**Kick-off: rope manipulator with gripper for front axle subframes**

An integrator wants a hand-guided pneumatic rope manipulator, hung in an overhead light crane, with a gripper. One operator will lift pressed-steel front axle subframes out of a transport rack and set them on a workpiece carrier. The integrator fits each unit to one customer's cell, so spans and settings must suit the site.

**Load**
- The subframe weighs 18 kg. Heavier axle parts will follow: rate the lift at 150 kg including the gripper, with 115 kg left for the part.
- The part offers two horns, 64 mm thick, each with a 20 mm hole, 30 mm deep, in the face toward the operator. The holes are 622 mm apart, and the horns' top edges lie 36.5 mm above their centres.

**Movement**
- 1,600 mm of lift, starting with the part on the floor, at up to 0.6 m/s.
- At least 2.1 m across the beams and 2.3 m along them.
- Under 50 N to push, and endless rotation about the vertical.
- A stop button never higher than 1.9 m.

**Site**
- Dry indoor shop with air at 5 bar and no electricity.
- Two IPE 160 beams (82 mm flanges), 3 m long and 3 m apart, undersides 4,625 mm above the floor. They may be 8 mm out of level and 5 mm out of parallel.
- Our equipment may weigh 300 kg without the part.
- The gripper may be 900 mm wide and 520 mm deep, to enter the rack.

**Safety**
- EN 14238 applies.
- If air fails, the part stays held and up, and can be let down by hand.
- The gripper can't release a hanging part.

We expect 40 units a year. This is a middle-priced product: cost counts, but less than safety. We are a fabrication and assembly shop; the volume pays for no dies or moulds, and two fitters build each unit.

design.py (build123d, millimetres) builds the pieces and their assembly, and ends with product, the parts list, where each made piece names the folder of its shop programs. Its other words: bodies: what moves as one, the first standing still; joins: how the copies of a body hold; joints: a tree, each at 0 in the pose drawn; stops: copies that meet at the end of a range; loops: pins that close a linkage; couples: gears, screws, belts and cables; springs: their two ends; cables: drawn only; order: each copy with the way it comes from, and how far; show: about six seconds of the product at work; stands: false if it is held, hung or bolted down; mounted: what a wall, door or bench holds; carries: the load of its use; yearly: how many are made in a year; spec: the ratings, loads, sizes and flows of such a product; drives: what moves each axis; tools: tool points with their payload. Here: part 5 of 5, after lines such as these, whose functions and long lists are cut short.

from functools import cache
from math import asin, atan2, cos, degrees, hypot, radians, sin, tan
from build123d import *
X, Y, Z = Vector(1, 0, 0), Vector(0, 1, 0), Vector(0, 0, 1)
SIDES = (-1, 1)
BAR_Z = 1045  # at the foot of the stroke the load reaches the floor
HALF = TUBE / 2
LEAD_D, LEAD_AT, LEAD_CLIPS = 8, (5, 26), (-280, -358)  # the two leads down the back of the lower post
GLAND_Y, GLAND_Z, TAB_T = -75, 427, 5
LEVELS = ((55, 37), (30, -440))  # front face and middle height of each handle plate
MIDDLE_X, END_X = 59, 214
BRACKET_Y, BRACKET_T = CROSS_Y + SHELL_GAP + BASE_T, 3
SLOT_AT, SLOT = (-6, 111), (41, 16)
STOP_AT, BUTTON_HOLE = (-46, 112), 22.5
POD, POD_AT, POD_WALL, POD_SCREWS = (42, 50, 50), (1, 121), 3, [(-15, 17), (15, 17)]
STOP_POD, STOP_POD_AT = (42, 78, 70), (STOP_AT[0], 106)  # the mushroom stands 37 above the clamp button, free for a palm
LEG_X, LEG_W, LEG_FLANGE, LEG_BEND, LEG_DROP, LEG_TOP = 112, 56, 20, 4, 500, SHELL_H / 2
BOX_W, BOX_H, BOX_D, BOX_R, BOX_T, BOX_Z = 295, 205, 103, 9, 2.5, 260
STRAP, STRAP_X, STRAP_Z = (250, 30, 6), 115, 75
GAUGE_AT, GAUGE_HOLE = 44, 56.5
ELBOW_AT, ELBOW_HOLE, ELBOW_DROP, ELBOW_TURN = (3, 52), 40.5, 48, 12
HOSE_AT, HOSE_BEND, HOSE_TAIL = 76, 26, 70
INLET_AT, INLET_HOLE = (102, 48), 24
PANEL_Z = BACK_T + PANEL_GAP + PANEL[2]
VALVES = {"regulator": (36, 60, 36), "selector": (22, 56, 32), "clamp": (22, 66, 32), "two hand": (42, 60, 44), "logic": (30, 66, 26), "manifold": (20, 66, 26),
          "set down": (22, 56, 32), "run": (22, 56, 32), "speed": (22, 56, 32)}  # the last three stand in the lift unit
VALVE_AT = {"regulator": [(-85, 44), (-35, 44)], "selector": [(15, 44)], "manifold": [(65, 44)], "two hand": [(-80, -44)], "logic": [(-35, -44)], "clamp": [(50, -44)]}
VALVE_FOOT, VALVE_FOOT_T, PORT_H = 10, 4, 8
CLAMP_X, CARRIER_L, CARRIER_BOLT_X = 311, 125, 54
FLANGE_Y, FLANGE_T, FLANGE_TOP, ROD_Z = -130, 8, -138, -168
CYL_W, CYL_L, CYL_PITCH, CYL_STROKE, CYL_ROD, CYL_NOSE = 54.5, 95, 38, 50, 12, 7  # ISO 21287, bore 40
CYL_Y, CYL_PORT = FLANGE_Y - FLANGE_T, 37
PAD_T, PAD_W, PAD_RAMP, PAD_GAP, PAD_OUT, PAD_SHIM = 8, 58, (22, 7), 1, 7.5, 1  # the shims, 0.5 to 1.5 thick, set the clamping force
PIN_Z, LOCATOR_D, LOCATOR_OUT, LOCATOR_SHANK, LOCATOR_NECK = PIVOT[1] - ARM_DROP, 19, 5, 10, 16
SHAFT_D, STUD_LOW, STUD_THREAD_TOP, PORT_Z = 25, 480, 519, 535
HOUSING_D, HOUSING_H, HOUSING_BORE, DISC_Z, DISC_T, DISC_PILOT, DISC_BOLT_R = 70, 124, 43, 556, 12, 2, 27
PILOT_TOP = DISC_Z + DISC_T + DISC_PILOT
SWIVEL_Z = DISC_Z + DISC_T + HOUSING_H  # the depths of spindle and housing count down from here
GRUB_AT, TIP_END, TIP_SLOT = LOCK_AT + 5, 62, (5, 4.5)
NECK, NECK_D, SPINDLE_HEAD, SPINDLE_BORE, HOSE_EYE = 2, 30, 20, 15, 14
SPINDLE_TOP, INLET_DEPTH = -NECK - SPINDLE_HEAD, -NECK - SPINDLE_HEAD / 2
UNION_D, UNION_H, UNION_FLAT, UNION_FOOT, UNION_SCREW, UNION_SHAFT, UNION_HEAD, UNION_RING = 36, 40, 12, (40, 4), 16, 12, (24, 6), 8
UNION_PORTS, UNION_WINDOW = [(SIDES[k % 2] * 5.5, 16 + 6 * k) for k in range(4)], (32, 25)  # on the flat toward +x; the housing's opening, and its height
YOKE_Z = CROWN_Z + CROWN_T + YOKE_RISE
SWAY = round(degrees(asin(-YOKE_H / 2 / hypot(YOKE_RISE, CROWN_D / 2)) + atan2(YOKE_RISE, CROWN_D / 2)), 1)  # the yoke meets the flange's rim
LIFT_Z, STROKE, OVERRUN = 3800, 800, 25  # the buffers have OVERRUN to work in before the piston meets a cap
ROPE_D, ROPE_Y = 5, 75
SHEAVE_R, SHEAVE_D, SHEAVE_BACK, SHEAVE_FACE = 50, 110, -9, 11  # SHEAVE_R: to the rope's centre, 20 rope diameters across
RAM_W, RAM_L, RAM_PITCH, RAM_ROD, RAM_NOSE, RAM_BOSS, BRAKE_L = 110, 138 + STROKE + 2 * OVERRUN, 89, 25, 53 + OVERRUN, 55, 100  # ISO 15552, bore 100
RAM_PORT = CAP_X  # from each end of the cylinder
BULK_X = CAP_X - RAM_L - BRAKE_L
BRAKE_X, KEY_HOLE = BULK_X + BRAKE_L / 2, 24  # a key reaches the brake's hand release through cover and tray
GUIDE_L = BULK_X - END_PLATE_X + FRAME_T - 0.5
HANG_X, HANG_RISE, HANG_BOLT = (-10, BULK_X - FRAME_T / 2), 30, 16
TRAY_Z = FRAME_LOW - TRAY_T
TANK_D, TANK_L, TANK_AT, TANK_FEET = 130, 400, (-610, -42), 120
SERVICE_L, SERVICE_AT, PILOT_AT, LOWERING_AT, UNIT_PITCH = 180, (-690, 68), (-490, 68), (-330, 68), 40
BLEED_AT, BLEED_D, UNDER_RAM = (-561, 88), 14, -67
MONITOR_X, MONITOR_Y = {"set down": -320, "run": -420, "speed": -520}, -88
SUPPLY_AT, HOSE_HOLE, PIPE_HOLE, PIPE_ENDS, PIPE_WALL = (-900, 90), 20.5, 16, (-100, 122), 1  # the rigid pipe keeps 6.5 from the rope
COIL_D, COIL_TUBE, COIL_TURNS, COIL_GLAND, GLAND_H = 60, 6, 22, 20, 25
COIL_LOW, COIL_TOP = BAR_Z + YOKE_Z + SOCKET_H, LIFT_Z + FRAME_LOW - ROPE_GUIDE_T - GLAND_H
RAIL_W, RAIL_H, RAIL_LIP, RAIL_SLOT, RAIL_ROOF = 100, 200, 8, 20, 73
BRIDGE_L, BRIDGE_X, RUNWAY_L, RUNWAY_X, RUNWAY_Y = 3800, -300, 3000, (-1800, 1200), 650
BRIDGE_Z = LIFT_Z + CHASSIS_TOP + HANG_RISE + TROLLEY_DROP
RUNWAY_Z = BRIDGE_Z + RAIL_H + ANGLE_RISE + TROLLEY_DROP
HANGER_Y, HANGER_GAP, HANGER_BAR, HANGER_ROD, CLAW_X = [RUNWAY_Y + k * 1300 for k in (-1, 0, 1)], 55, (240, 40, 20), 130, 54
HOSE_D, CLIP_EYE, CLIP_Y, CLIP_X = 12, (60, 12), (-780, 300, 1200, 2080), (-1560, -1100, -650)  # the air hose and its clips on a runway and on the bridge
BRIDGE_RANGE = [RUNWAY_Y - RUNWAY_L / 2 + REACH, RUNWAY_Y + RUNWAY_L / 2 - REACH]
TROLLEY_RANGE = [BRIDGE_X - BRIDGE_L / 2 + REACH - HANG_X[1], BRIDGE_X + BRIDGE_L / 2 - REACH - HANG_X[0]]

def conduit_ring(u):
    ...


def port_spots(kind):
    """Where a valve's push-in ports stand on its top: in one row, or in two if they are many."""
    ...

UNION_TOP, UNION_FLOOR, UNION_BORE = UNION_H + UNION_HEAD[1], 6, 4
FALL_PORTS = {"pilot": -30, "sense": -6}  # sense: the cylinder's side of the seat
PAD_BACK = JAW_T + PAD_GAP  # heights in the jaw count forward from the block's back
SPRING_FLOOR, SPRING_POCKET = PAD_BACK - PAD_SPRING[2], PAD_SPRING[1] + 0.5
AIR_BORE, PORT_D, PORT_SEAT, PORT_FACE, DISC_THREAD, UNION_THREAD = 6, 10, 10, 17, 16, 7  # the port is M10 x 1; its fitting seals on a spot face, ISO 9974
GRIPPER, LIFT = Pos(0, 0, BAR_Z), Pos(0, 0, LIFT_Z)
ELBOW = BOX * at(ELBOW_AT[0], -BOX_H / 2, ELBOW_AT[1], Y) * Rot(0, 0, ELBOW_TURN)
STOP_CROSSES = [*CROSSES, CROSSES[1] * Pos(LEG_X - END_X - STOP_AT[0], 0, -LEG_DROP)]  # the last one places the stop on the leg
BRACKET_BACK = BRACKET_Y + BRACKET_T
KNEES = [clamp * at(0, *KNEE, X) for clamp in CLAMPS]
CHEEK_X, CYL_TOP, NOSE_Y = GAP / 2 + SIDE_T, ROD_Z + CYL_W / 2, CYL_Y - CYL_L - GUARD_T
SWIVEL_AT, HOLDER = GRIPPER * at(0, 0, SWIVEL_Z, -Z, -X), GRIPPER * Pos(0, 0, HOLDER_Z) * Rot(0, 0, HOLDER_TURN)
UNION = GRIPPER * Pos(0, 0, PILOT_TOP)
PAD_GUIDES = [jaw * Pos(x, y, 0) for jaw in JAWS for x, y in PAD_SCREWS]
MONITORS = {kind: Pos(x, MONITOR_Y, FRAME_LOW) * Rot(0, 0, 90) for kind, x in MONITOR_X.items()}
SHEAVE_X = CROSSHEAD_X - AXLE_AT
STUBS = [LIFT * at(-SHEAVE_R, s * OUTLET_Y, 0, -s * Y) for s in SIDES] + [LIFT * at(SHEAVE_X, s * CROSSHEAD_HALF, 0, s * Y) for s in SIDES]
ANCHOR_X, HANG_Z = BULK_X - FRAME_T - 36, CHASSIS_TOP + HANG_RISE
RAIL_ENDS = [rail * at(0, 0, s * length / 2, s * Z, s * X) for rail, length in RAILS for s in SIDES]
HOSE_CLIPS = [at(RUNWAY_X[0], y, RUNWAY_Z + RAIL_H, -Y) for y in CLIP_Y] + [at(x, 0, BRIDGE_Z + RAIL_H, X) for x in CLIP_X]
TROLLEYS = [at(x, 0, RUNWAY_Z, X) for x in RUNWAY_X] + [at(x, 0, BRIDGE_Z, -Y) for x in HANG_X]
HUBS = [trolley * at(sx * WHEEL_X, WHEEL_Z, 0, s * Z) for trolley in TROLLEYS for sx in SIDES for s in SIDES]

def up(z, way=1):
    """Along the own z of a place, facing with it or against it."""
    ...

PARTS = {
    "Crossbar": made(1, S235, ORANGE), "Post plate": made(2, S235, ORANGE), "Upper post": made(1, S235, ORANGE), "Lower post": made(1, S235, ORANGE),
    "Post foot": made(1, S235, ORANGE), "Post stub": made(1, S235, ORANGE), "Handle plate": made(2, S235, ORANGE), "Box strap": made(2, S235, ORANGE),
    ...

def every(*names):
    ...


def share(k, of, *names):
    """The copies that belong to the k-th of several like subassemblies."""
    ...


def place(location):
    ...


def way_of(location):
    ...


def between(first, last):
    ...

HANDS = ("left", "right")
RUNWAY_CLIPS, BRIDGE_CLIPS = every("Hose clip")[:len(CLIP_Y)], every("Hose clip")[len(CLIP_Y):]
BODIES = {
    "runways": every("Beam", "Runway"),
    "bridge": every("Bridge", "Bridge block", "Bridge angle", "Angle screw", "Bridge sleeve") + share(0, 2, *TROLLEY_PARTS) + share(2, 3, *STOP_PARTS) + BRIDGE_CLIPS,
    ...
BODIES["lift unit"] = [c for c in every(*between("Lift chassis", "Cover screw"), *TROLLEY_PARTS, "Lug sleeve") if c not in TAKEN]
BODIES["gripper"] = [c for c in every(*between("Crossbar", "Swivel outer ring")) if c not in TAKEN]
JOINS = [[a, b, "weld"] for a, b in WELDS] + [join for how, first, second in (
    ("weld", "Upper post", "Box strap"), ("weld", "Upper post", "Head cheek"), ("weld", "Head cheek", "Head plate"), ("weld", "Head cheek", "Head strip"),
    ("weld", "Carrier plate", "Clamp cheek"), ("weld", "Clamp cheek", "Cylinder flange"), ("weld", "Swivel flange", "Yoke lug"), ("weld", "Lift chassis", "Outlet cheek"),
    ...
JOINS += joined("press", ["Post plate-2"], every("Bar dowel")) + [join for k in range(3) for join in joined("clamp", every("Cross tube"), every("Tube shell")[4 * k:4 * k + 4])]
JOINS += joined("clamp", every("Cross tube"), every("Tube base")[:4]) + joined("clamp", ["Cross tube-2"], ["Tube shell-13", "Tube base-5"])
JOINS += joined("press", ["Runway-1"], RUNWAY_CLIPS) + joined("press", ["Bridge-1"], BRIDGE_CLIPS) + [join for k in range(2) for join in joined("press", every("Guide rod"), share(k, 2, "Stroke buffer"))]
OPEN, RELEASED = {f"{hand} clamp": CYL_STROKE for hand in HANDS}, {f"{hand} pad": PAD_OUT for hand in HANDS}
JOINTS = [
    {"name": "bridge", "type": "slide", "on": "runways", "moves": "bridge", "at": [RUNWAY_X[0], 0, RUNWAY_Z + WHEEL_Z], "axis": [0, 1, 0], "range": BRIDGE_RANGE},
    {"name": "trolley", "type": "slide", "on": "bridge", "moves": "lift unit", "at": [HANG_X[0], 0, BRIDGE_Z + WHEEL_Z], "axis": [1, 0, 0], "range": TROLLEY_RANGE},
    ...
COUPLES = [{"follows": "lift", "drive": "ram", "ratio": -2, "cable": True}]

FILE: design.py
STOPS = [
    {"joint": "bridge", "at": BRIDGE_RANGE[0], "between": ["Trolley plate-1", "End buffer-2"]}, {"joint": "bridge", "at": BRIDGE_RANGE[1], "between": ["Trolley plate-1", "End buffer-1"]},
    {"joint": "trolley", "at": TROLLEY_RANGE[0], "between": ["Trolley plate-4", "End buffer-5"]}, {"joint": "trolley", "at": TROLLEY_RANGE[1], "between": ["Trolley plate-3", "End buffer-6"]},
    {"joint": "ram", "at": 0, "between": ["Crosshead-1", "Stroke buffer-1"]}, {"joint": "ram", "at": STROKE, "between": ["Crosshead-1", "Stroke buffer-3"]},
    *[{"joint": "sway", "at": s * SWAY, "between": ["Yoke-1", "Swivel flange-1"]} for s in SIDES],
    *[{"joint": f"{hand} clamp", "at": end, "between": share(k, 2, "Clamp piston", "Clamp cylinder")} for k, hand in enumerate(HANDS) for end in (0, CYL_STROKE)],
    *[{"joint": f"{hand} pad", "at": end, "between": pair} for k, hand in enumerate(HANDS)
      for end, pair in ((0, [f"Jaw pad-{k + 1}", f"Jaw shim-{2 * k + 2}"]), (PAD_OUT, [f"Pad washer-{2 * k + 1}", f"Jaw block-{k + 1}"]))],
]
SPRINGS = [{"copy": copy, "from": ["gripper", place(guide * up(SPRING_FLOOR))], "to": [f"{HANDS[k // 2]} pad", place(guide * up(PAD_BACK))]} for k, (copy, guide) in enumerate(zip(every("Pad spring"), PAD_GUIDES))]


def rope(y):
    """From the anchor round the moving sheave, over the outlet sheave and down to its socket."""
    def round_sheave(body, x, angles, sense):
        return [[body, [x + SHEAVE_R * cos(radians(a)), y, LIFT_Z + SHEAVE_R * sin(radians(a))], [sense * sin(radians(a)), 0, -sense * cos(radians(a))]] for a in angles]
    return {"d": ROPE_D, "finish": "steel", "through": [["lift unit", [ANCHOR_X, y, LIFT_Z - SHEAVE_R], [-1, 0, 0]], *round_sheave("crosshead", SHEAVE_X, range(270, 89, -45), 1),
                                                        *round_sheave("lift unit", -SHEAVE_R, (90, 45, 0), 1), ["yoke", [0, y, COIL_LOW], [0, 0, -1]]]}


def tube(d, finish, origin, body, points, start=None, end=None):
    """A hose through points measured from origin; a point may name another body after its coordinates."""
    spots = [(origin * Pos(*p[:3])).position for p in points]
    legs = [(b - a).normalized() for a, b in zip(spots, spots[1:])]
    ways = [start or legs[0], *[(a + b).normalized() for a, b in zip(legs, legs[1:])], end or legs[-1]]
    return {"d": d, "finish": finish, "through": [[p[3] if len(p) > 3 else body, [round(v, 2) for v in spot], [round(v, 3) for v in way]] for p, spot, way in zip(points, spots, ways)]}


def laid(d, finish, origin, body, corners, r=None):
    """A tube in straight runs from corner to corner, bent to the radius r."""
    spots, r = [(origin * Pos(*p)).position for p in corners], r or 4 * d
    legs = [(b - a).normalized() for a, b in zip(spots, spots[1:])]
    bends = [point for p, a, b in zip(spots[1:], legs, legs[1:]) for back in [r * tan(radians(a.get_angle(b)) / 2)] for point in ((p - a * back, a), (p + b * back, b))]
    return {"d": d, "finish": finish, "through": [[body, [round(v, 2) for v in spot], [round(v, 3) for v in way]] for spot, way in [(spots[0], legs[0]), *bends, (spots[-1], legs[-1])]]}


def coiled(d, feed, s, r, turn, eye):
    """From its feed in the lift unit through the gland on side s, round the rope at radius r, and down the spindle to the rotary union; turn and eye place it in the spindle's bore and cross hole."""
    y, count, lane = s * ROPE_Y, 4 * COIL_TURNS, -35 - r
    turns = [(-r * cos(radians(90 * k)), y + s * r * sin(radians(90 * k)), COIL_TOP - (COIL_TOP - COIL_LOW) * (k + 4) / (count + 5), "lift unit" if 2 * k <= count else "yoke") for k in range(1, count + 1)]
    tail = [(-r, y + s * 18, COIL_LOW - 16, "yoke"), (-r, y + s * 32, BAR_Z + YOKE_Z + 10, "yoke"), (-r / 2, y + s * 32, BAR_Z + AIR_Z + 20, "swivel head"), (eye[0], y, BAR_Z + AIR_Z + eye[1], "swivel head")]
    way = Vector(0, 0) if turn is None else X.rotate(Axis.Z, turn)
    inside, plug = way * (SPINDLE_BORE / 2 - 2.3), way * UNION_RING
    runs = [laid(d, COIL_BLUE, LIFT, "lift unit", [*feed, (-125, y, lane), (-r, y, lane), (-r, y, COIL_TOP - LIFT_Z)], 3.4 * d),
            tube(d, COIL_BLUE, Pos(), "yoke", [(-r, y + s * 6, COIL_TOP - 20, "lift unit"), *turns, *tail], None, -s * Y),
            laid(d, COIL_BLUE, GRIPPER, "swivel head", [(eye[0], s * HOUSING_D / 2, AIR_Z + eye[1]), (inside.X, inside.Y, AIR_Z + eye[1]), (inside.X, inside.Y, SWIVEL_Z - TIP_END + 2)], 3.4 * d)]
    end = ["swivel head", place(UNION * Pos(plug.X, plug.Y, UNION_TOP)), [0, 0, -1]]
    return {**runs[0], "through": [point for run in runs for point in run["through"]] + [end]}


def monitor(kind, name, top):
    """A push-in port of a valve on the tray, and the corner above it."""
    x, y, z = (MONITORS[kind] * Pos(*port_spots(kind)[name], VALVES[kind][2] + PORT_H)).position
    return [(x, y, z), (x, y, top)]


def port(kind, name, k=0):
    """A push-in port of a valve in the box, in the gripper's coordinates."""
    (x, z), (dx, dz) = VALVE_AT[kind][k], port_spots(kind)[name]
    return x + dx, -HALF - STRAP[2] - PANEL_Z - VALVES[kind][2] - PORT_H, BOX_Z + z + dz


def jumper(a, b, front):
    return tube(4, BLUE, GRIPPER, "gripper", [a, ((a[0] + b[0]) / 2, front, (a[2] + b[2]) / 2), b], -Y, Y)


def in_elbow(a=0, b=0):
    """Down through the elbow and out of its hose, a and b off their axis."""
    level, r = a - ELBOW_DROP, HOSE_BEND - b
    bend = [(HOSE_AT + r * sin(radians(turn)), HOSE_BEND - r * cos(radians(turn)), level) for turn in (0, 45, 90)]
    points = [(a, b, 16), (a, b, -26), (6 + 0.7 * a, b, 0.7 * a - 42), (24, b, level), *bend, (HOSE_AT + r, HOSE_BEND + HOSE_TAIL, level)]
    return [tuple((GRIPPER.inverse() * ELBOW * Pos(*p)).position) for p in points]


def in_conduit(turn):
    """Down the conduit and out of its gland, off their axis."""
    offset = (X * 3).rotate(Axis.Z, turn)
    inside = [conduit_ring(1 - k / 12).from_local_coords(offset) for k in range(13)]
    return [*map(tuple, inside), *[(x, inside[-1].Y, inside[-1].Z) for x in (10, 40)]]


def signal(k, valve, turn):
    """From the k-th port of the rotary union, by the conduit and the box's grommet, to a valve."""
    (y, z), way, (x, front, height), spread = UNION_PORTS[k], in_conduit(turn), port(*valve), 4.5 * (k - 1.5)
    dy, dz = way[-1][1] - GLAND_Y, way[-1][2] - GLAND_Z
    return tube(4, CLEAR_TUBE, GRIPPER, "gripper", [(UNION_FLAT + 14, y, PILOT_TOP + z), (48, y, PILOT_TOP + z), (70 - spread, y + 6, 614 + spread), (way[0][0] + 12, way[0][1] - 36, 640 + spread), (way[0][0] + 2, way[0][1] - 10, 635 + spread),
                                                    *way, (66 + dz, GLAND_Y + dy, 418 + dz), (90 + dz, GLAND_Y + dy, 392 + dz), (INLET[0] - 3 + dz, INLET[1] + dy - 1, INLET[2]), (88 + dz, -100 + dy, 334),
                                                    (x + 22, -114 + dy, height + 8), (x, front, height)], X, Y)


def in_clips(clips, body):
    return [(*(clip * Pos(*CLIP_EYE, 0)).position, body) for clip in clips]


# Supply: one rail of works air, 5 to 6 bar, from the site's lockable shut-off at the runway's end
#   Lift: hose, drop pipe, service unit (the reservoir and the lockable dump valve lie behind its check valve), pilot regulator, lowering valve, fall valve, cap end of the cylinder.
#   The cap end balances the empty gripper at 0.83 bar, the subframe at 1.27 and 150 kg at 3.8. The rod end breathes through its throttle.
#   Gripper: service unit, rear coiled hose, rotary union, stud, manifold; from there both balance regulators, the clamp valve, the logic block and the looms.
#   Balance: the selector passes the "empty" or the "loaded" regulator's pressure to the gauge, and by the union and the front coil to the pilot regulator.
#   Run: this line goes from the logic block by the union, the run valve and the speed valve to the fall valve and the rod brake. Without it the fall valve is shut both ways, which cuts
#   the cylinder off from the regulator, and the brake holds the rod, up and down. It is vented by any stop button, by a part valve that loses the load while "loaded" is selected,
#   by the run valve when the reservoir falls to 4.2 bar, and by the speed valve when the rod end's back pressure shows a rise of 1 m/s. It stays vented until all stops are out and two buttons
#   are pressed; the brake then lets go a second after the fall valve has opened. A stop also vents the clamp valve's pilots. If a working or pilot tube tears, the flow fuse shuts.
#   Shutting: the clamp valve feeds the cylinders only while both buttons of a handle pair are held; let go, it vents them. "Held" (both parts present, both toggles past centre) selects "loaded".
#   Opening: with "held", the two buttons only give "lower". The lowering valve then cuts off the regulator and bleeds the cap end through its throttle, far under the fuse's flow: a hanging
#   load sinks at 50 mm/s and keeps its pressure. Only when it rests does the cap end fall under 0.95 bar, and the set-down valve answers; this alone selects "empty" and lets the clamps open.
#   Without air: the toggles stay locked and the brake holds. A load is let down by the brake's hand release and the bleed valve, which also empties the cylinder for service.
#   The looms and the two lower leads are wraps round these tubes, their tees and the shuttle valves that join the upper and lower buttons, each drawn as one cable
BLUE, COIL_BLUE, CLEAR_TUBE, BLACK = "#7fb0d0 plastic", "#2a36b8 plastic", "#e4e0dc plastic", "black plastic"
INLET = (INLET_AT[0], -HALF - STRAP[2] - INLET_AT[1], BOX_Z + BOX_H / 2)
HOSE_END, AIR_Z = in_elbow()[-1], SWIVEL_Z - INLET_DEPTH
UNIT_Z, FEED_X, FEED_Z = TRAY_Z - 27, RUNWAY_X[0] + CLIP_EYE[0], RUNWAY_Z + RAIL_H + CLIP_EYE[1]
SERVICE_X, SERVICE_OUT, FALL_Z, ROD_END_X = SERVICE_AT[0], SERVICE_L / 2 + 14, -RAM_W / 2 - 11, BULK_X + BRAKE_L + RAM_PORT
ON_BRIDGE = BRIDGE_Z + RAIL_H + CLIP_EYE[1]
SLOT_X, STOP_X, UPPER_SLOT, LOWER_SLOT = END_X + SLOT_AT[0], END_X + STOP_AT[0], (LEVELS[0][0] + BRACKET_Y, LEVELS[0][1] + SLOT_AT[1]), (LEVELS[1][0] + BRACKET_Y, LEVELS[1][1] + SLOT_AT[1])
LOOMS = {-1: [(66, 76, 105), (20, 100, 98), (-60, 100, 98), (-145, 100, 93), (-215, 100, 92), (-258, 98, 74)], 1: [(92, 76, 102), (130, 100, 88), (180, 100, 85), (232, 100, 83), (270, 99, 60)]}
JUMPERS = [(("manifold", "empty"), ("regulator", "in", 0), -130), (("manifold", "loaded"), ("regulator", "in", 1), -124), (("regulator", "out", 0), ("selector", "empty"), -126),
           (("regulator", "out", 1), ("selector", "loaded"), -104), (("manifold", "clamp"), ("clamp", "in"), -100), (("manifold", "logic"), ("logic", "in"), -120), (("two hand", "out"), ("logic", "hands"), -110),
           (("logic", "to open"), ("clamp", "to open"), -112), (("logic", "to shut"), ("clamp", "to shut"), -112), (("logic", "load"), ("selector", "switch"), -112)]
TO_LOOMS = [("clamp", "open"), ("clamp", "shut"), ("manifold", "field"), ("logic", "is open"), ("logic", "held"), ("logic", "stop"), ("two hand", "right"), ("two hand", "left")]
SIGNALS = [(("selector", "out"), 225), (("logic", "run"), 315), (("logic", "lower"), 135), (("logic", "set down"), 45)]
CABLES = [
    *[rope(s * ROPE_Y) for s in SIDES],
    tube(HOSE_D, BLACK, Pos(), "runways", [(FEED_X, RUNWAY_Y + RUNWAY_L / 2, FEED_Z), *in_clips(HOSE_CLIPS[:len(CLIP_Y)][::-1], "runways"), (FEED_X, -860, FEED_Z), (FEED_X, -960, FEED_Z - 140),
                                           (FEED_X, -860, FEED_Z - 1250), (FEED_X, -360, FEED_Z - 1250, "bridge"), (FEED_X, -220, ON_BRIDGE - 160, "bridge"), (FEED_X + 30, -80, ON_BRIDGE + 10, "bridge"),
                                           (FEED_X + 80, 40, ON_BRIDGE + 6, "bridge"), (CLIP_X[0] - 50, CLIP_EYE[0], ON_BRIDGE, "bridge"), *in_clips(HOSE_CLIPS[len(CLIP_Y):], "bridge"), (CLIP_X[-1] + 50, CLIP_EYE[0], ON_BRIDGE, "bridge"),
                                           (-510, 190, BRIDGE_Z + 20, "bridge"), (-580, 220, BRIDGE_Z - 700, "bridge"), (-840, 260, BRIDGE_Z - 700, "lift unit"), (SUPPLY_AT[0], 240, BRIDGE_Z - 20, "lift unit"),
                                           (SUPPLY_AT[0], 160, BRIDGE_Z + 50, "lift unit"), *[(*SUPPLY_AT, LIFT_Z + PIPE_ENDS[1] + z, "lift unit") for z in (55, 20)]], -Y, -Z),
    tube(HOSE_D, BLACK, LIFT, "lift unit", [(SUPPLY_AT[0] + 24, SUPPLY_AT[1], UNIT_Z), (SERVICE_X - SERVICE_OUT, SERVICE_AT[1], UNIT_Z)], X, X),
    tube(HOSE_D, BLUE, LIFT, "lift unit", [(SERVICE_X + SERVICE_OUT, SERVICE_AT[1], UNIT_Z), (PILOT_AT[0] - 46, PILOT_AT[1], UNIT_Z)]),
    tube(HOSE_D, BLUE, LIFT, "lift unit", [(PILOT_AT[0] + 46, PILOT_AT[1], UNIT_Z), (LOWERING_AT[0] - 46, LOWERING_AT[1], UNIT_Z)]),
    tube(8, BLUE, LIFT, "lift unit", [(SERVICE_X + 44, SERVICE_AT[1], TRAY_Z - 54), (SERVICE_X + 42, 52, -182), (SERVICE_X, 35, -204), (SERVICE_X - 100, 32, -192), (SERVICE_X - 168, 4, -168), (SERVICE_X - 166, -32, -160),
                                      (TANK_AT[0] - TANK_L / 2 - 14, TANK_AT[1], TRAY_Z - TANK_D / 2 - 10)], -Z, X),
    tube(HOSE_D, BLUE, LIFT, "lift unit", [(LOWERING_AT[0] + 46, LOWERING_AT[1], UNIT_Z), (-244, 68, -98), (-214, 64, -78), (-180, 48, UNDER_RAM), (-120, 10, UNDER_RAM), (-58, 0, FALL_Z)], X, X),
    coiled(COIL_TUBE, [(SERVICE_X + SERVICE_L / 2, 48, UNIT_Z + 16), (-560, 48, UNIT_Z + 16), (-535, 28, -98), (-245, 28, -98), (-222, 28, -57), (-196, 75, -57), (-160, ROPE_Y, UNDER_RAM - 0.5)], 1, 32.5, None, (0, 3)),  # supply
    coiled(4, [(LOWERING_AT[0] + 16, LOWERING_AT[1], TRAY_Z - 66), (LOWERING_AT[0] + 16, LOWERING_AT[1], -170), (-252, 56, -170), (-252, 56, -36), (-180, 84, -36), (-150, ROPE_Y, -62)], 1, 27, 90, (0, -2.5)),  # lower
    coiled(4, [(*PILOT_AT, TRAY_Z - 96), (*PILOT_AT, -200), (-200, 38, -200), (-200, 38, -73), (-200, -ROPE_Y, -73), (-160, -ROPE_Y, -69.5)], -1, 34.5, 270, (0, -2.5)),  # balance
    coiled(4, [*monitor("set down", "out", -22), (-215, -ROPE_Y, -22), (-165, -ROPE_Y, -65)], -1, 30, 200, (-3, 2)),
    coiled(4, [*monitor("run", "in", -8), (-210, -ROPE_Y, -8), (-152, -ROPE_Y, -60.5)], -1, 25.5, 340, (3, 2)),
    *[laid(4, BLUE, LIFT, "lift unit", corners) for corners in (
        [*monitor("run", "set down", -22), *monitor("set down", "in", -22)[::-1]], [*monitor("run", "out", -22), *monitor("speed", "in", -22)[::-1]],
        [*monitor("speed", "fall", 0), (-480, -60, 0), (-290, -60, 0), (-230, -60, FALL_Z), (-170, -46, FALL_Z), (FALL_PORTS["pilot"], -46, FALL_Z), (FALL_PORTS["pilot"], -26, FALL_Z)],
        [*monitor("speed", "brake", 0), (BRAKE_X, MONITOR_Y, 0), (BRAKE_X, -RAM_W / 2 - 10, 0)],
        [*monitor("speed", "sense", -22), (-800, MONITOR_Y, -22), (-860, MONITOR_Y, -RAM_W / 2 - 8), (ROD_END_X, MONITOR_Y, -RAM_W / 2 - 8), (ROD_END_X, -22, -RAM_W / 2 - 8)],
        [*monitor("set down", "sense", -16), (-275, -66, -16), (-220, -66, FALL_Z), (-160, -52, FALL_Z), (FALL_PORTS["sense"], -52, FALL_Z), (FALL_PORTS["sense"], -26, FALL_Z)],
        [*monitor("set down", "bleed", -15), (-360, -62, -15), (-420, -62, -70), (BLEED_AT[0], -20, -70), (BLEED_AT[0], BLEED_AT[1] - 20, -70)])],
    tube(6, CLEAR_TUBE, GRIPPER, "gripper", [(0, PORT_SEAT + 16, PORT_Z), (16, 58, 526), (22, 92, 490), (44, 96, 440), (62, 40, 395), (92, -40, 392), (INLET[0] + 4, INLET[1] + 3, INLET[2]), (90, -94, 338), port("manifold", "in")], Y, Y),
    *[signal(k, *line) for k, line in enumerate(SIGNALS)],
    *[jumper(port(*a), port(*b), front) for a, b, front in JUMPERS],
    tube(4, BLUE, GRIPPER, "gripper", [port("selector", "gauge"), (50, -108, 295), (86, -84, BOX_Z + 4), (BOX_W / 2 - 38, -HALF - STRAP[2] - GAUGE_AT, BOX_Z)], -Y, X),
    *[tube(4, BLUE, GRIPPER, "gripper", [port(*valve), ((port(*valve)[0] + ELBOW_AT[0]) / 2, -114, max(port(*valve)[2] - 20, 220)), *in_elbow(6 * cos(radians(45 * k)), 6 * sin(radians(45 * k)))], -Y) for k, valve in enumerate(TO_LOOMS)],
    *[tube(12, BLACK, GRIPPER, "gripper", [HOSE_END, *LOOMS[s], (s * 296, 92, 28), (s * 308, 72, -20), (s * CLAMP_X, 30, -46), (s * (CLAMP_X + 2), -25, -52), (s * (CLAMP_X - 6), -75, -74), (s * (CLAMP_X - 14), -104, -102)]) for s in SIDES],
    *[tube(4, BLUE, GRIPPER, "gripper", [(s * (CLAMP_X - 14), -104, -102), (s * (CLAMP_X - 28), (y - 104) / 2 - 8, -118), (s * (CLAMP_X - CYL_PORT), y, ROD_Z + 11)], None, -Z) for s in SIDES for y in (CYL_Y - 12, CYL_Y - CYL_L + 12)],
    *[tube(4, BLUE, GRIPPER, "gripper", [(s * (CLAMP_X - 6), -75, -74), (s * (CLAMP_X - 20 + k), -130, -96), (s * (CLAMP_X - 10 + k), -170, -108), (s * (CLAMP_X + k), CYL_Y - 56, CYL_TOP + 12)], -Y, -Z) for s in SIDES for k in (0, 6)],
    *[tube(4, BLUE, GRIPPER, "gripper", [(s * (CLAMP_X - 14), -104, -102), (s * CLAMP_X + k, -122, -124), (s * CLAMP_X + k, CYL_Y - 1, CYL_TOP + 11)], None, -Y) for s in SIDES for k in (-3, 3)],
    *[tube(4, BLUE, GRIPPER, "gripper", [(s * 308, 72, -20), (s * CLAMP_X + 13 + k, 44, -40), (s * CLAMP_X + 17 + k, 30, -66)], None, -Z) for s in SIDES for k in (0, 6)],
    *[tube(4, CLEAR_TUBE, GRIPPER, "gripper", [(s * (165 + k), 100, 92), (s * (198 + k), 96, 112), (s * (SLOT_X + k), 102, UPPER_SLOT[1] - 6), (s * (SLOT_X + k / 2), UPPER_SLOT[0] + 2, UPPER_SLOT[1]),
                                               (s * (END_X + POD_AT[0]), UPPER_SLOT[0] + 23, UPPER_SLOT[1] + 10)], s * X, Y) for s in SIDES for k in (-4, 4)],
    tube(4, BLUE, GRIPPER, "gripper", [(150, 98, 88), (182, 84, 112), (174, 80, 142), (STOP_X, UPPER_SLOT[0] - 19, LEVELS[0][1] + STOP_AT[1])], X, Y),
    tube(4, BLACK, GRIPPER, "gripper", [(120, 58, -392), (148, 50, -366), (162, 54, -336), (STOP_X, LOWER_SLOT[0] - 19, LEVELS[1][1] + STOP_AT[1])], None, Y),
    tube(4, BLACK, GRIPPER, "gripper", [(125, 58, -390), (144, 40, -404), (148, 34, -440), (138, 44, -490), (LEG_X + 2, 84, -570), (LEG_X, 86, -720), (LEG_X, 54, -788),
                                        (LEG_X, LOWER_SLOT[0] - 19, LEVELS[1][1] + STOP_AT[1] - LEG_DROP)], None, Y),
    *[tube(4, BLUE, cross, "gripper", [(STOP_X, BRACKET_Y + 12, STOP_AT[1]), (STOP_X, BRACKET_BACK + STOP_POD[2] - POD_WALL - 19, STOP_AT[1])]) for cross in STOP_CROSSES],
    *[tube(4, BLUE, GRIPPER, "gripper", [(-30, 100, 98), (k - 54, 70, 98), (k - 50, 45, 78), (k - 36, 45, 35), (k - 28, 46, -10), (k - 16, 44, -40), (k - 4, 30, -76), (k * 1.5, 26, -100)], -X, -Z) for k in (-3, 3)],
    *[tube(LEAD_D, BLACK, GRIPPER, "gripper", [*[(s * LEAD_AT[0], LEAD_AT[1], z) for z in (-100, -130, *LEAD_CLIPS, LEAD_CLIPS[1] - 8)], (s * 18, 38, -388), (s * 62, 50, -396), (s * 125, 58, -390), (s * 176, 50, -362),
                                          (s * (SLOT_X - 6), 66, LOWER_SLOT[1] - 7), (s * SLOT_X, LOWER_SLOT[0] + 2, LOWER_SLOT[1]), (s * (END_X + POD_AT[0] - 3), LOWER_SLOT[0] + 23, LOWER_SLOT[1] + 8)]) for s in SIDES],
]


def put(copies, way=None, travel=80, **more):
    return {"put": copies, **({"from": list(way), "travel": travel} if way else {}), **more}


def group(name, steps, way, travel):
    """Built aside, then put in as one."""
    return [{"group": name, "steps": steps}, put([f"@{name}"], way, travel)]


def both_sides(copies, way, travel=40):
    """Copies that alternate between the two sides, the first against way."""
    return [put(copies[0::2], -way, travel), put(copies[1::2], way, travel)]


def stop_station(k):
    def own(*names):
        return share(k, 3, *names)
    return [put(own("Stop fitting"), -Y), put(own("Stop fitting nut"), Y), *group(f"stop pod {k + 1}", [put(own("Stop pod")), put(own("Stop button"), Y), put(own("Stop valve"), -Y)], Y, 60),
            put(own("Stop pod screw"), -Y)]


def bracket_steps(k):
    def own(*names):
        return share(k, 4, *names)
    plate = ("Upper left bracket-1", "Right bracket-1", "Lower left bracket-1", "Right bracket-2")[k]
    stop_steps = stop_station(k // 2) if k % 2 else []
    pod = group(f"pod {k + 1}", [put(own("Button pod")), put(own("Push button"), Y), put(own("Button nut"), -Y)], Y, 60)
    return [put([f"Tube base-{k + 1}"], Y), put([f"Tube shell-{9 + k}"], -Y), put(own("End screw"), -Y), put(own("Tube plug"), SIDES[k % 2] * X),
            *group(f"bracket {k + 1}", [put([plate]), put(own("Slot grommet"), Y), put(own("Handle"), Y), put(own("Handle screw"), -Y), *pod, put(own("Pod screw"), -Y), *stop_steps], Y, 60),
            put(own("Bracket screw"), Y, 25)]


def handle_steps(k):
    leg = [put(["Tube base-5"], Y), put(["Tube shell-13"], -Y), put(every("Leg clamp screw"), -Y), *group("stop leg", [put(["Stop leg-1"]), *stop_station(2)], Y, 60),
           put(every("Leg screw"), Y, 25)] if k else []
    bar = [put(share(k, 2, "Cross tube")), *bracket_steps(2 * k), *bracket_steps(2 * k + 1), *leg]
    return [put(share(k, 6, "Tube shell"), Y), *group(f"handle bar {k + 1}", bar, Y, 80), put(share(k + 2, 6, "Tube shell"), Y), put(share(k, 2, "Middle screw"), Y),
            put(share(k, 2, "Middle washer"), -Y, 14), put(share(k, 2, "Middle nut"), -Y, 14)]


def clamp_steps(k):
    def own(*names):
        return share(k, 2, *names)

    def each_side(name, first, second, way=None):
        return [step for side, s in enumerate(SIDES) for step in group(f"{name} {2 * k + side + 1}", [put(share(2 * k + side, 4, first)), put(share(2 * k + side, 4, second), way or s * X)], s * X, 50)]
    carrier = [put(own("Carrier plate")), put(own("Clamp cheek"), -Z), put(own("Cylinder flange"), -Y)]
    toggle = [put(own("Pivot shaft")), *both_sides(own("Pivot bush"), X), put(own("Crank"), X), *each_side("link", "Toggle link", "Link bush"), put(own("Crank pin"), X), put(own("Crank clip"), Y, 20),
              put(own("Rod eye"), -Y), put(own("Knee pin"), X), *each_side("roller", "Toggle roller", "Needle bearing"), put(own("Knee clip"), Y, 20),
              *both_sides(own("Shaft spacer"), X), *each_side("arm", "Clamp arm", "Thrust screw", Y)]
    cylinder = [put(own("Clamp cylinder", "Clamp piston")), put(own("Closed sensor", "Open sensor"), Z), put(own("Silencer"), Z)]
    stops = [put([copy], path=[[-s * 12.5, 0, 0], [0, 130, 0]]) for copy, s in zip(own("Arm stop"), SIDES)]
    return [*group(f"{HANDS[k]} carrier", carrier, None, 0), *group(f"{HANDS[k]} cylinder", cylinder, -Y, 80), put(own("Cylinder screw"), Y, 25), *group(f"{HANDS[k]} toggle", toggle, Y, 180),
            put(own("Pivot screw"), -X, 100), put(own("Pivot washer"), X), put(own("Pivot nut"), X), *stops, *both_sides(own("Arm stop nut"), X),
            put(own("Roller track"), -Z), put(own("Lead in shoe"), -Z), put(own("Track screw"), -X, 100), put(own("Track washer"), X), put(own("Track nut"), X),
            put(own("Horn guide"), -SIDES[k] * X), put(own("Horn guide screw"), -SIDES[k] * X),
            put(own("Part valve"), Y, 140), put(own("Part valve screw"), X),
            put(own("Cylinder guard"), -Y), put(own("Guard screw"), -Y), put(own("Bumper"), -Y), put(own("Bumper screw"), -Y)]


def jaw_steps(k):
    """The jaws are shimmed to a sample part that is held in the clamps."""
    def own(*names):
        return share(k, 2, *names)
    pad = [put(own("Jaw pad")), put(own("Pad screw"), -Y), put(own("Pad sleeve"), Y)]
    jaw = [put(own("Jaw block")), put(own("Jaw shim")[:1], -Y), put(own("Disc springs"), -Y), put(own("Locating pin"), -Y), put(own("Pin washer"), Y), put(own("Pin nut"), Y), put(own("Jaw shim")[1:], -Y),
           put(own("Pad spring"), -Y), *group(f"{HANDS[k]} pad", pad, -Y, 70), put(own("Pad washer"), Y), put(own("Pad nut"), Y)]
    return [*group(f"{HANDS[k]} jaw", jaw, Y, 60), put(own("Cheek screw"), -X, 100), put(own("Cheek nut"), X)]


def sheave_steps(k):
    way = Vector(way_of(STUBS[k]))
    return [*group(f"sheave {k + 1}", [put(share(k, 4, "Sheave")), put(share(k, 4, "Sheave inner ring", "Sheave outer ring"), way), put(share(k, 4, "Sheave bore clip"), way)], way, 30), put(share(k, 4, "Sheave circlip"), way, 15)]


def trolley_steps(k):
    across_rail = Vector(way_of(TROLLEYS[k]))
    steps = [put(share(k, 4, "Trolley plate")), put(share(k, 4, "Wheel axle"), across_rail, 60), *both_sides(share(k, 4, "Axle circlip"), across_rail),
             *[put(share(k, 4, name), Z) for name in ("Roller spacer", "Side roller", "Roller screw")], put([every("Bridge sleeve", "Lug sleeve")[k]], across_rail, 30)]
    for n in range(4 * k, 4 * k + 4):
        way = Vector(way_of(HUBS[n]))
        steps += group(f"wheel {n + 1}", [put(share(n, 16, "Trolley wheel")), put(share(n, 16, "Wheel inner ring", "Wheel outer ring"), way), put(share(n, 16, "Wheel bore clip"), way)], way, 40)
    return [*group(f"trolley {k + 1}", steps + both_sides(share(k, 4, "Wheel circlip"), across_rail), Z, 100), put(share(k, 4, "Eye bolt"), -across_rail), put(share(k, 4, "Eye nut"), across_rail)]


def rail_end_steps(k):
    out, side = Vector(way_of(RAIL_ENDS[k])), RAIL_ENDS[k].x_axis.direction
    stop = group(f"end stop {k + 1}", [put(share(k, 6, "Stop sleeve")), put(share(k, 6, "End buffer"), side, 100)], out, 130) + both_sides(share(k, 6, "End washer"), side)
    return stop + [put(share(k, 6, name), way, 130) for name, way in (("End bolt", side), ("End bolt nut", -side), ("Rail cap", out), ("Rail cap screw", out))]


def runway_steps(k):
    def own(*names):
        return share(k, 2, *names)
    nuts, washers = own("Hanger nut"), own("Hanger washer")
    hangers = [put(copies, Z, HANGER_ROD) for copies in (own("Hanger rod"), washers[0::2], nuts[0::3], nuts[1::3], own("Hanger bar"), washers[1::2], nuts[2::3])]
    in_slot = sorted([*zip(HANGER_Y, own("Hanger block")), *zip(CLIP_Y, RUNWAY_CLIPS if k == 0 else ())])
    return [*group(f"runway {k + 1}", [put(own("Runway")), *[put([copy], Y, RUNWAY_L) for _, copy in in_slot], *hangers], -Z, 200),
            *both_sides(own("Hanger packer"), X), *both_sides(own("Claw"), X), put(own("Claw bolt"), Z, 170), put(own("Claw nut"), path=[[0, 0, -20], [0, 80, 0]])]


UPPER_POST = [put(["Upper post-1"]), put(["Post plate-1"], -Z), put(["Post stub-1"], Y), put(["Handle plate-1"], Y), put(every("Box strap"), -Y), put(["Gland tab-1"], -Y),
              *both_sides(every("Head cheek"), X), put(["Head strip-1"], -Y), put(["Head plate-1"], Z)]
LOWER_POST = [put(["Lower post-1"]), put(["Post plate-2"], Z), put(["Post foot-1"], -Z), put(["Handle plate-2"], Y)]
VALVE_PLATE = [put(["Valve plate-1"]), put(every(*between("Balance regulator", "Clamp valve")), -Y), put(every("Valve screw"), -Y)]
BOX_STEPS = [put(["Box body-1"], -Y, 60), put(every("Plate spacer"), -Y, 120), *group("valve plate", VALVE_PLATE, -Y, 120), put(every("Box screw"), -Y, 120),
             put(["Gauge-1", "Gauge dial-1"], X, 60), put(["Gauge nut-1"], path=[[-42, 0, 0], [0, -110, 0]]), put(["Elbow-1"], -Z, 15), put(["Elbow nut-1"], path=[[0, 0, 12], [0, -100, 0]]),
             put(["Inlet grommet-1"], Z), put(["Breather-1"], -Z, 15), put(["Breather nut-1"], path=[[0, 0, 10], [0, -110, 0]]), put(["Conduit gland-1"], -X), put(["Gland nut-1"], X), put(["Conduit-1"], -X, 12), put(["Box lid-1"], -Y), put(every("Lid screw"), -Y)]
HOUSING_STEPS = [put(["Swivel housing-1"]), put(["Upper inner ring-1", "Upper outer ring-1"], Z), *[put(copies, HOLDER.x_axis.direction) for copies in (["Conduit holder-1"], every("Holder screw"))]]
STUD_STEPS = [put(["Swivel stud-1"]), *group("rotary union", [put(["Union body-1", "Union shaft-1"]), put(["Tip seal-1"], -Z)], Z, 30), put(every("Union screw"), Z), put(["Port plug-1"], -Y), put(["Port fitting-1"], Y)]
SWIVEL = [put(["Swivel spindle-1"]), *group("swivel housing", HOUSING_STEPS, -Z, 100),
          *[put(copies, -Z, HOUSING_H) for copies in (["Thrust seat-1", "Thrust race-1"], ["Thrust collar-1"], ["Swivel inner ring-1", "Swivel outer ring-1"], ["Shaft nut-1"])], put(["Grub screw-1"], -X, 30),
          *group("stud", STUD_STEPS, -Z, 80), put(every("Disc screw"), -Z), put(every("Signal fitting"), X, 40),
          *group("swivel flange", [put(["Swivel flange-1"]), put(every("Yoke lug"), Z)], Z, 40), put(every("Flange screw"), Z), put(["Foot nut-1"], -Z), put(["Swivel foot-1"], -Z), put(["Foot nut-2"], -Z)]
GRIPPER_STEPS = [*group("upper post", UPPER_POST, None, 0), put(["Crossbar-1"], -Y), *both_sides(every("Bar cap"), X), *group("lower post", LOWER_POST, -Z, 60), put(every("Lead clip"), Y, 20),
                 *[step for k in range(2) for step in group(f"{HANDS[k]} clamp", clamp_steps(k), -Z, 60)], put(every("Carrier cap"), Z), put(every("Bar dowel"), -Z, 60),
                 *both_sides(every("Bar washer"), Z), put(every("Bar screw"), Z, 70), put(every("Bar nut"), -Z, 20),
                 *handle_steps(0), *handle_steps(1), *BOX_STEPS,
                 *group("swivel", SWIVEL, Z, 40), put(every("Trim bolt"), Z, 35), put(every("Trim washer"), -Z, 15), put(every("Trim nut"), -Z, 15),
                 put(["Yoke-1"], Z), put(every("Wedge socket"), Z), put(every("Yoke pin"), -X), put(every("Yoke clip"), Y, 20)]
CHASSIS = [put(["Lift chassis-1"]), put(share(0, 2, "Cover nut"), Y, 20), put(share(1, 2, "Cover nut"), -Y, 20), put(["Front plate-1"], X), put(["Lug rib-1"], -Z), put(every("Outlet cheek"), -Z), put(["Bulkhead-1", "End plate-1"], -Z), put(every("Hanging lug"), Z)]
CROSSHEAD_STEPS = [put(["Crosshead-1"]), *both_sides(every("Guide bush"), -X), put(["Sheave axle-3"], -Y), put(["Sheave axle-4"], Y), *sheave_steps(2), *sheave_steps(3),
                   put(["Rope comb-1"], -X), put(every("Comb screw"), -X)]
RAM_STEPS = [put(["Lift cylinder-1", "Rod brake-1", "Lift piston-1"]), put(["Cylinder mount-1"], X), put(every("Mount screw"), X), put(["Fall valve-1", "Vent silencer-1"], -Z)]
TRAY_STEPS = [put(["Equipment tray-1"]), put(every("Set down valve", "Run valve", "Speed valve", "Bleed valve"), Z, 100), put(every("Monitor screw"), Z), put(every("Monitor nut", "Bleed valve nut"), -Z, 100),
              put(["Reservoir-1", "Service unit-1", "Pilot regulator-1", "Lowering valve-1"], -Z), put(every("Reservoir screw", "Unit screw"), Z), put(["Hose grommet-1"], Z)]
LIFT_STEPS = [*group("chassis", CHASSIS, None, 0), put(["Supply gland-1"], Z), put(["Supply gland nut-1"], -Z), put(["Sheave axle-1"], Y, 30), put(["Sheave axle-2"], -Y, 30), *both_sides(every("Axle nut"), Y), *sheave_steps(0), *sheave_steps(1),
              *both_sides(every("Rope guard pin"), Y), *group("ram", RAM_STEPS, -Z, 200), put(["Mount shim-1"], -Z, 160), put(every("Front washer"), X), put(every("Front bolt"), X), put(every("Head screw"), -X),
              put(every("Terminal nut")[1::2], -X), put(every("Rope terminal"), -X, 90), put(every("Terminal nut")[0::2], X, 50),
              put(["Rod nut-1"], -X), *group("crosshead", CROSSHEAD_STEPS, -X, 60), put(every("Stroke buffer"), -Z, 120), put(every("Stop collar"), -Z, 120), put(every("Guide rod"), -X, GUIDE_L + 30),
              put(["Rod keeper-1"], -X), put(every("Keeper screw"), -X), put(every("Collar screw"), -Z),
              *group("tray", TRAY_STEPS, -Z, 80), put(every("Tray screw"), -Z), put(["Drop pipe-1"], Z, 240), put(["Pipe coupling-1"], Z, 30), put(["Pipe elbow-1"], -Z, 30),
              put(["Rope guide-1"], -Z), put(every("Rope guide screw"), -Z), put(every("Coil gland"), -Z),
              *group("cover", [put(["Cover floor-1"]), *both_sides(every("Cover side"), Y)], -Z, 350), put(share(0, 2, "Cover screw"), -Y), put(share(1, 2, "Cover screw"), Y), *trolley_steps(2), *trolley_steps(3)]
BRIDGE_STEPS = [put(["Bridge-1"]), *[put([clip], X, BRIDGE_L) for clip in BRIDGE_CLIPS], *both_sides(every("Bridge block"), X, 400), put(every("Bridge angle"), Z), put(every("Angle screw"), Z), *trolley_steps(0), *trolley_steps(1)]
ORDER = [put(every("Beam")), *runway_steps(0), *runway_steps(1), *group("bridge", BRIDGE_STEPS, -Y, RUNWAY_L / 2 - RUNWAY_Y + 200), *[step for k in range(4) for step in rail_end_steps(k)],
         *group("lift unit", LIFT_STEPS, X, BRIDGE_X + BRIDGE_L / 2 - HANG_X[1] + 200), *rail_end_steps(4), *rail_end_steps(5),
         *group("gripper", GRIPPER_STEPS, -Z, 100), put(["Subframe-1"], -Z, 120), *jaw_steps(0), *jaw_steps(1)]

product = {
    "name": "Rope manipulator with subframe gripper",
    "yearly": 40,
    "pieces": {name: piece if "bought" in piece else {"folder": name.lower().replace(" ", "_"), **piece} for name, (_, piece) in PARTS.items()},
    "bodies": BODIES,
    "joins": JOINS,
    "joints": JOINTS,
    "loops": [{"between": [f"{hand} link", f"{hand} piston"], "at": place(knee), "axis": [1, 0, 0]} for hand, knee in zip(HANDS, KNEES)],
    "couples": COUPLES,
    "stops": STOPS,
    "springs": SPRINGS,
    "cables": CABLES,
    "drives": [{"joint": "ram", "by": ["Lift cylinder-1", "Lift piston-1"], "rated": 3927, "peak": 4712, "speed": 300, "brake": True},  # 5 and 6 bar; the rod brake holds it
               *[{"joint": f"{hand} clamp", "by": share(k, 2, "Clamp cylinder", "Clamp piston"), "rated": 628, "peak": 754, "speed": 50} for k, hand in enumerate(HANDS)]],  # pushing; they pull 572 and 686. The jaws are shimmed to 1670 N, 100 N m
    "tools": [{"on": "Crossbar-1", "at": [0, 0, BAR_Z + PIN_Z], "payload_kg": 115}],  # the lift's 150 kg less gripper and swivel
    "order": ORDER,
    "show": [{"move": {"ram": STROKE / 2}, "seconds": 1.4}, {"move": {"bridge": 1000, "trolley": 800, "swivel": 90}, "seconds": 1.6}, {"move": {"ram": 0}, "seconds": 1.4},
             {"move": OPEN, "seconds": 0.6}, {"move": RELEASED, "seconds": 0.2}, {"move": dict.fromkeys(RELEASED, 0), "seconds": 0.2}, {"move": dict.fromkeys(OPEN, 0), "seconds": 0.5},
             {"move": {"ram": 100, "bridge": 0, "trolley": 0, "swivel": 0}, "seconds": 1.4}, {"move": {"ram": 0}, "seconds": 0.4}],
    "carries": [{"on": ["Swivel foot-1"], "newtons": 1470}, {"on": every("Locating pin"), "newtons": 1130}],
    "stands": False,
    "mounted": every("Beam"),
    "spec": {"grams": 320000,
             "work": [{"drive": "ram", "by": "fluid", "out": "lift", "travel": 2 * STROKE, "newtons": 1470, "rated": 3927}],
             "flows": [{"of": "air", "bar": 6, "in": place(UNION * up(UNION_TOP - 2)), "out": [0, PORT_SEAT + 14, BAR_Z + PORT_Z]}]},
}
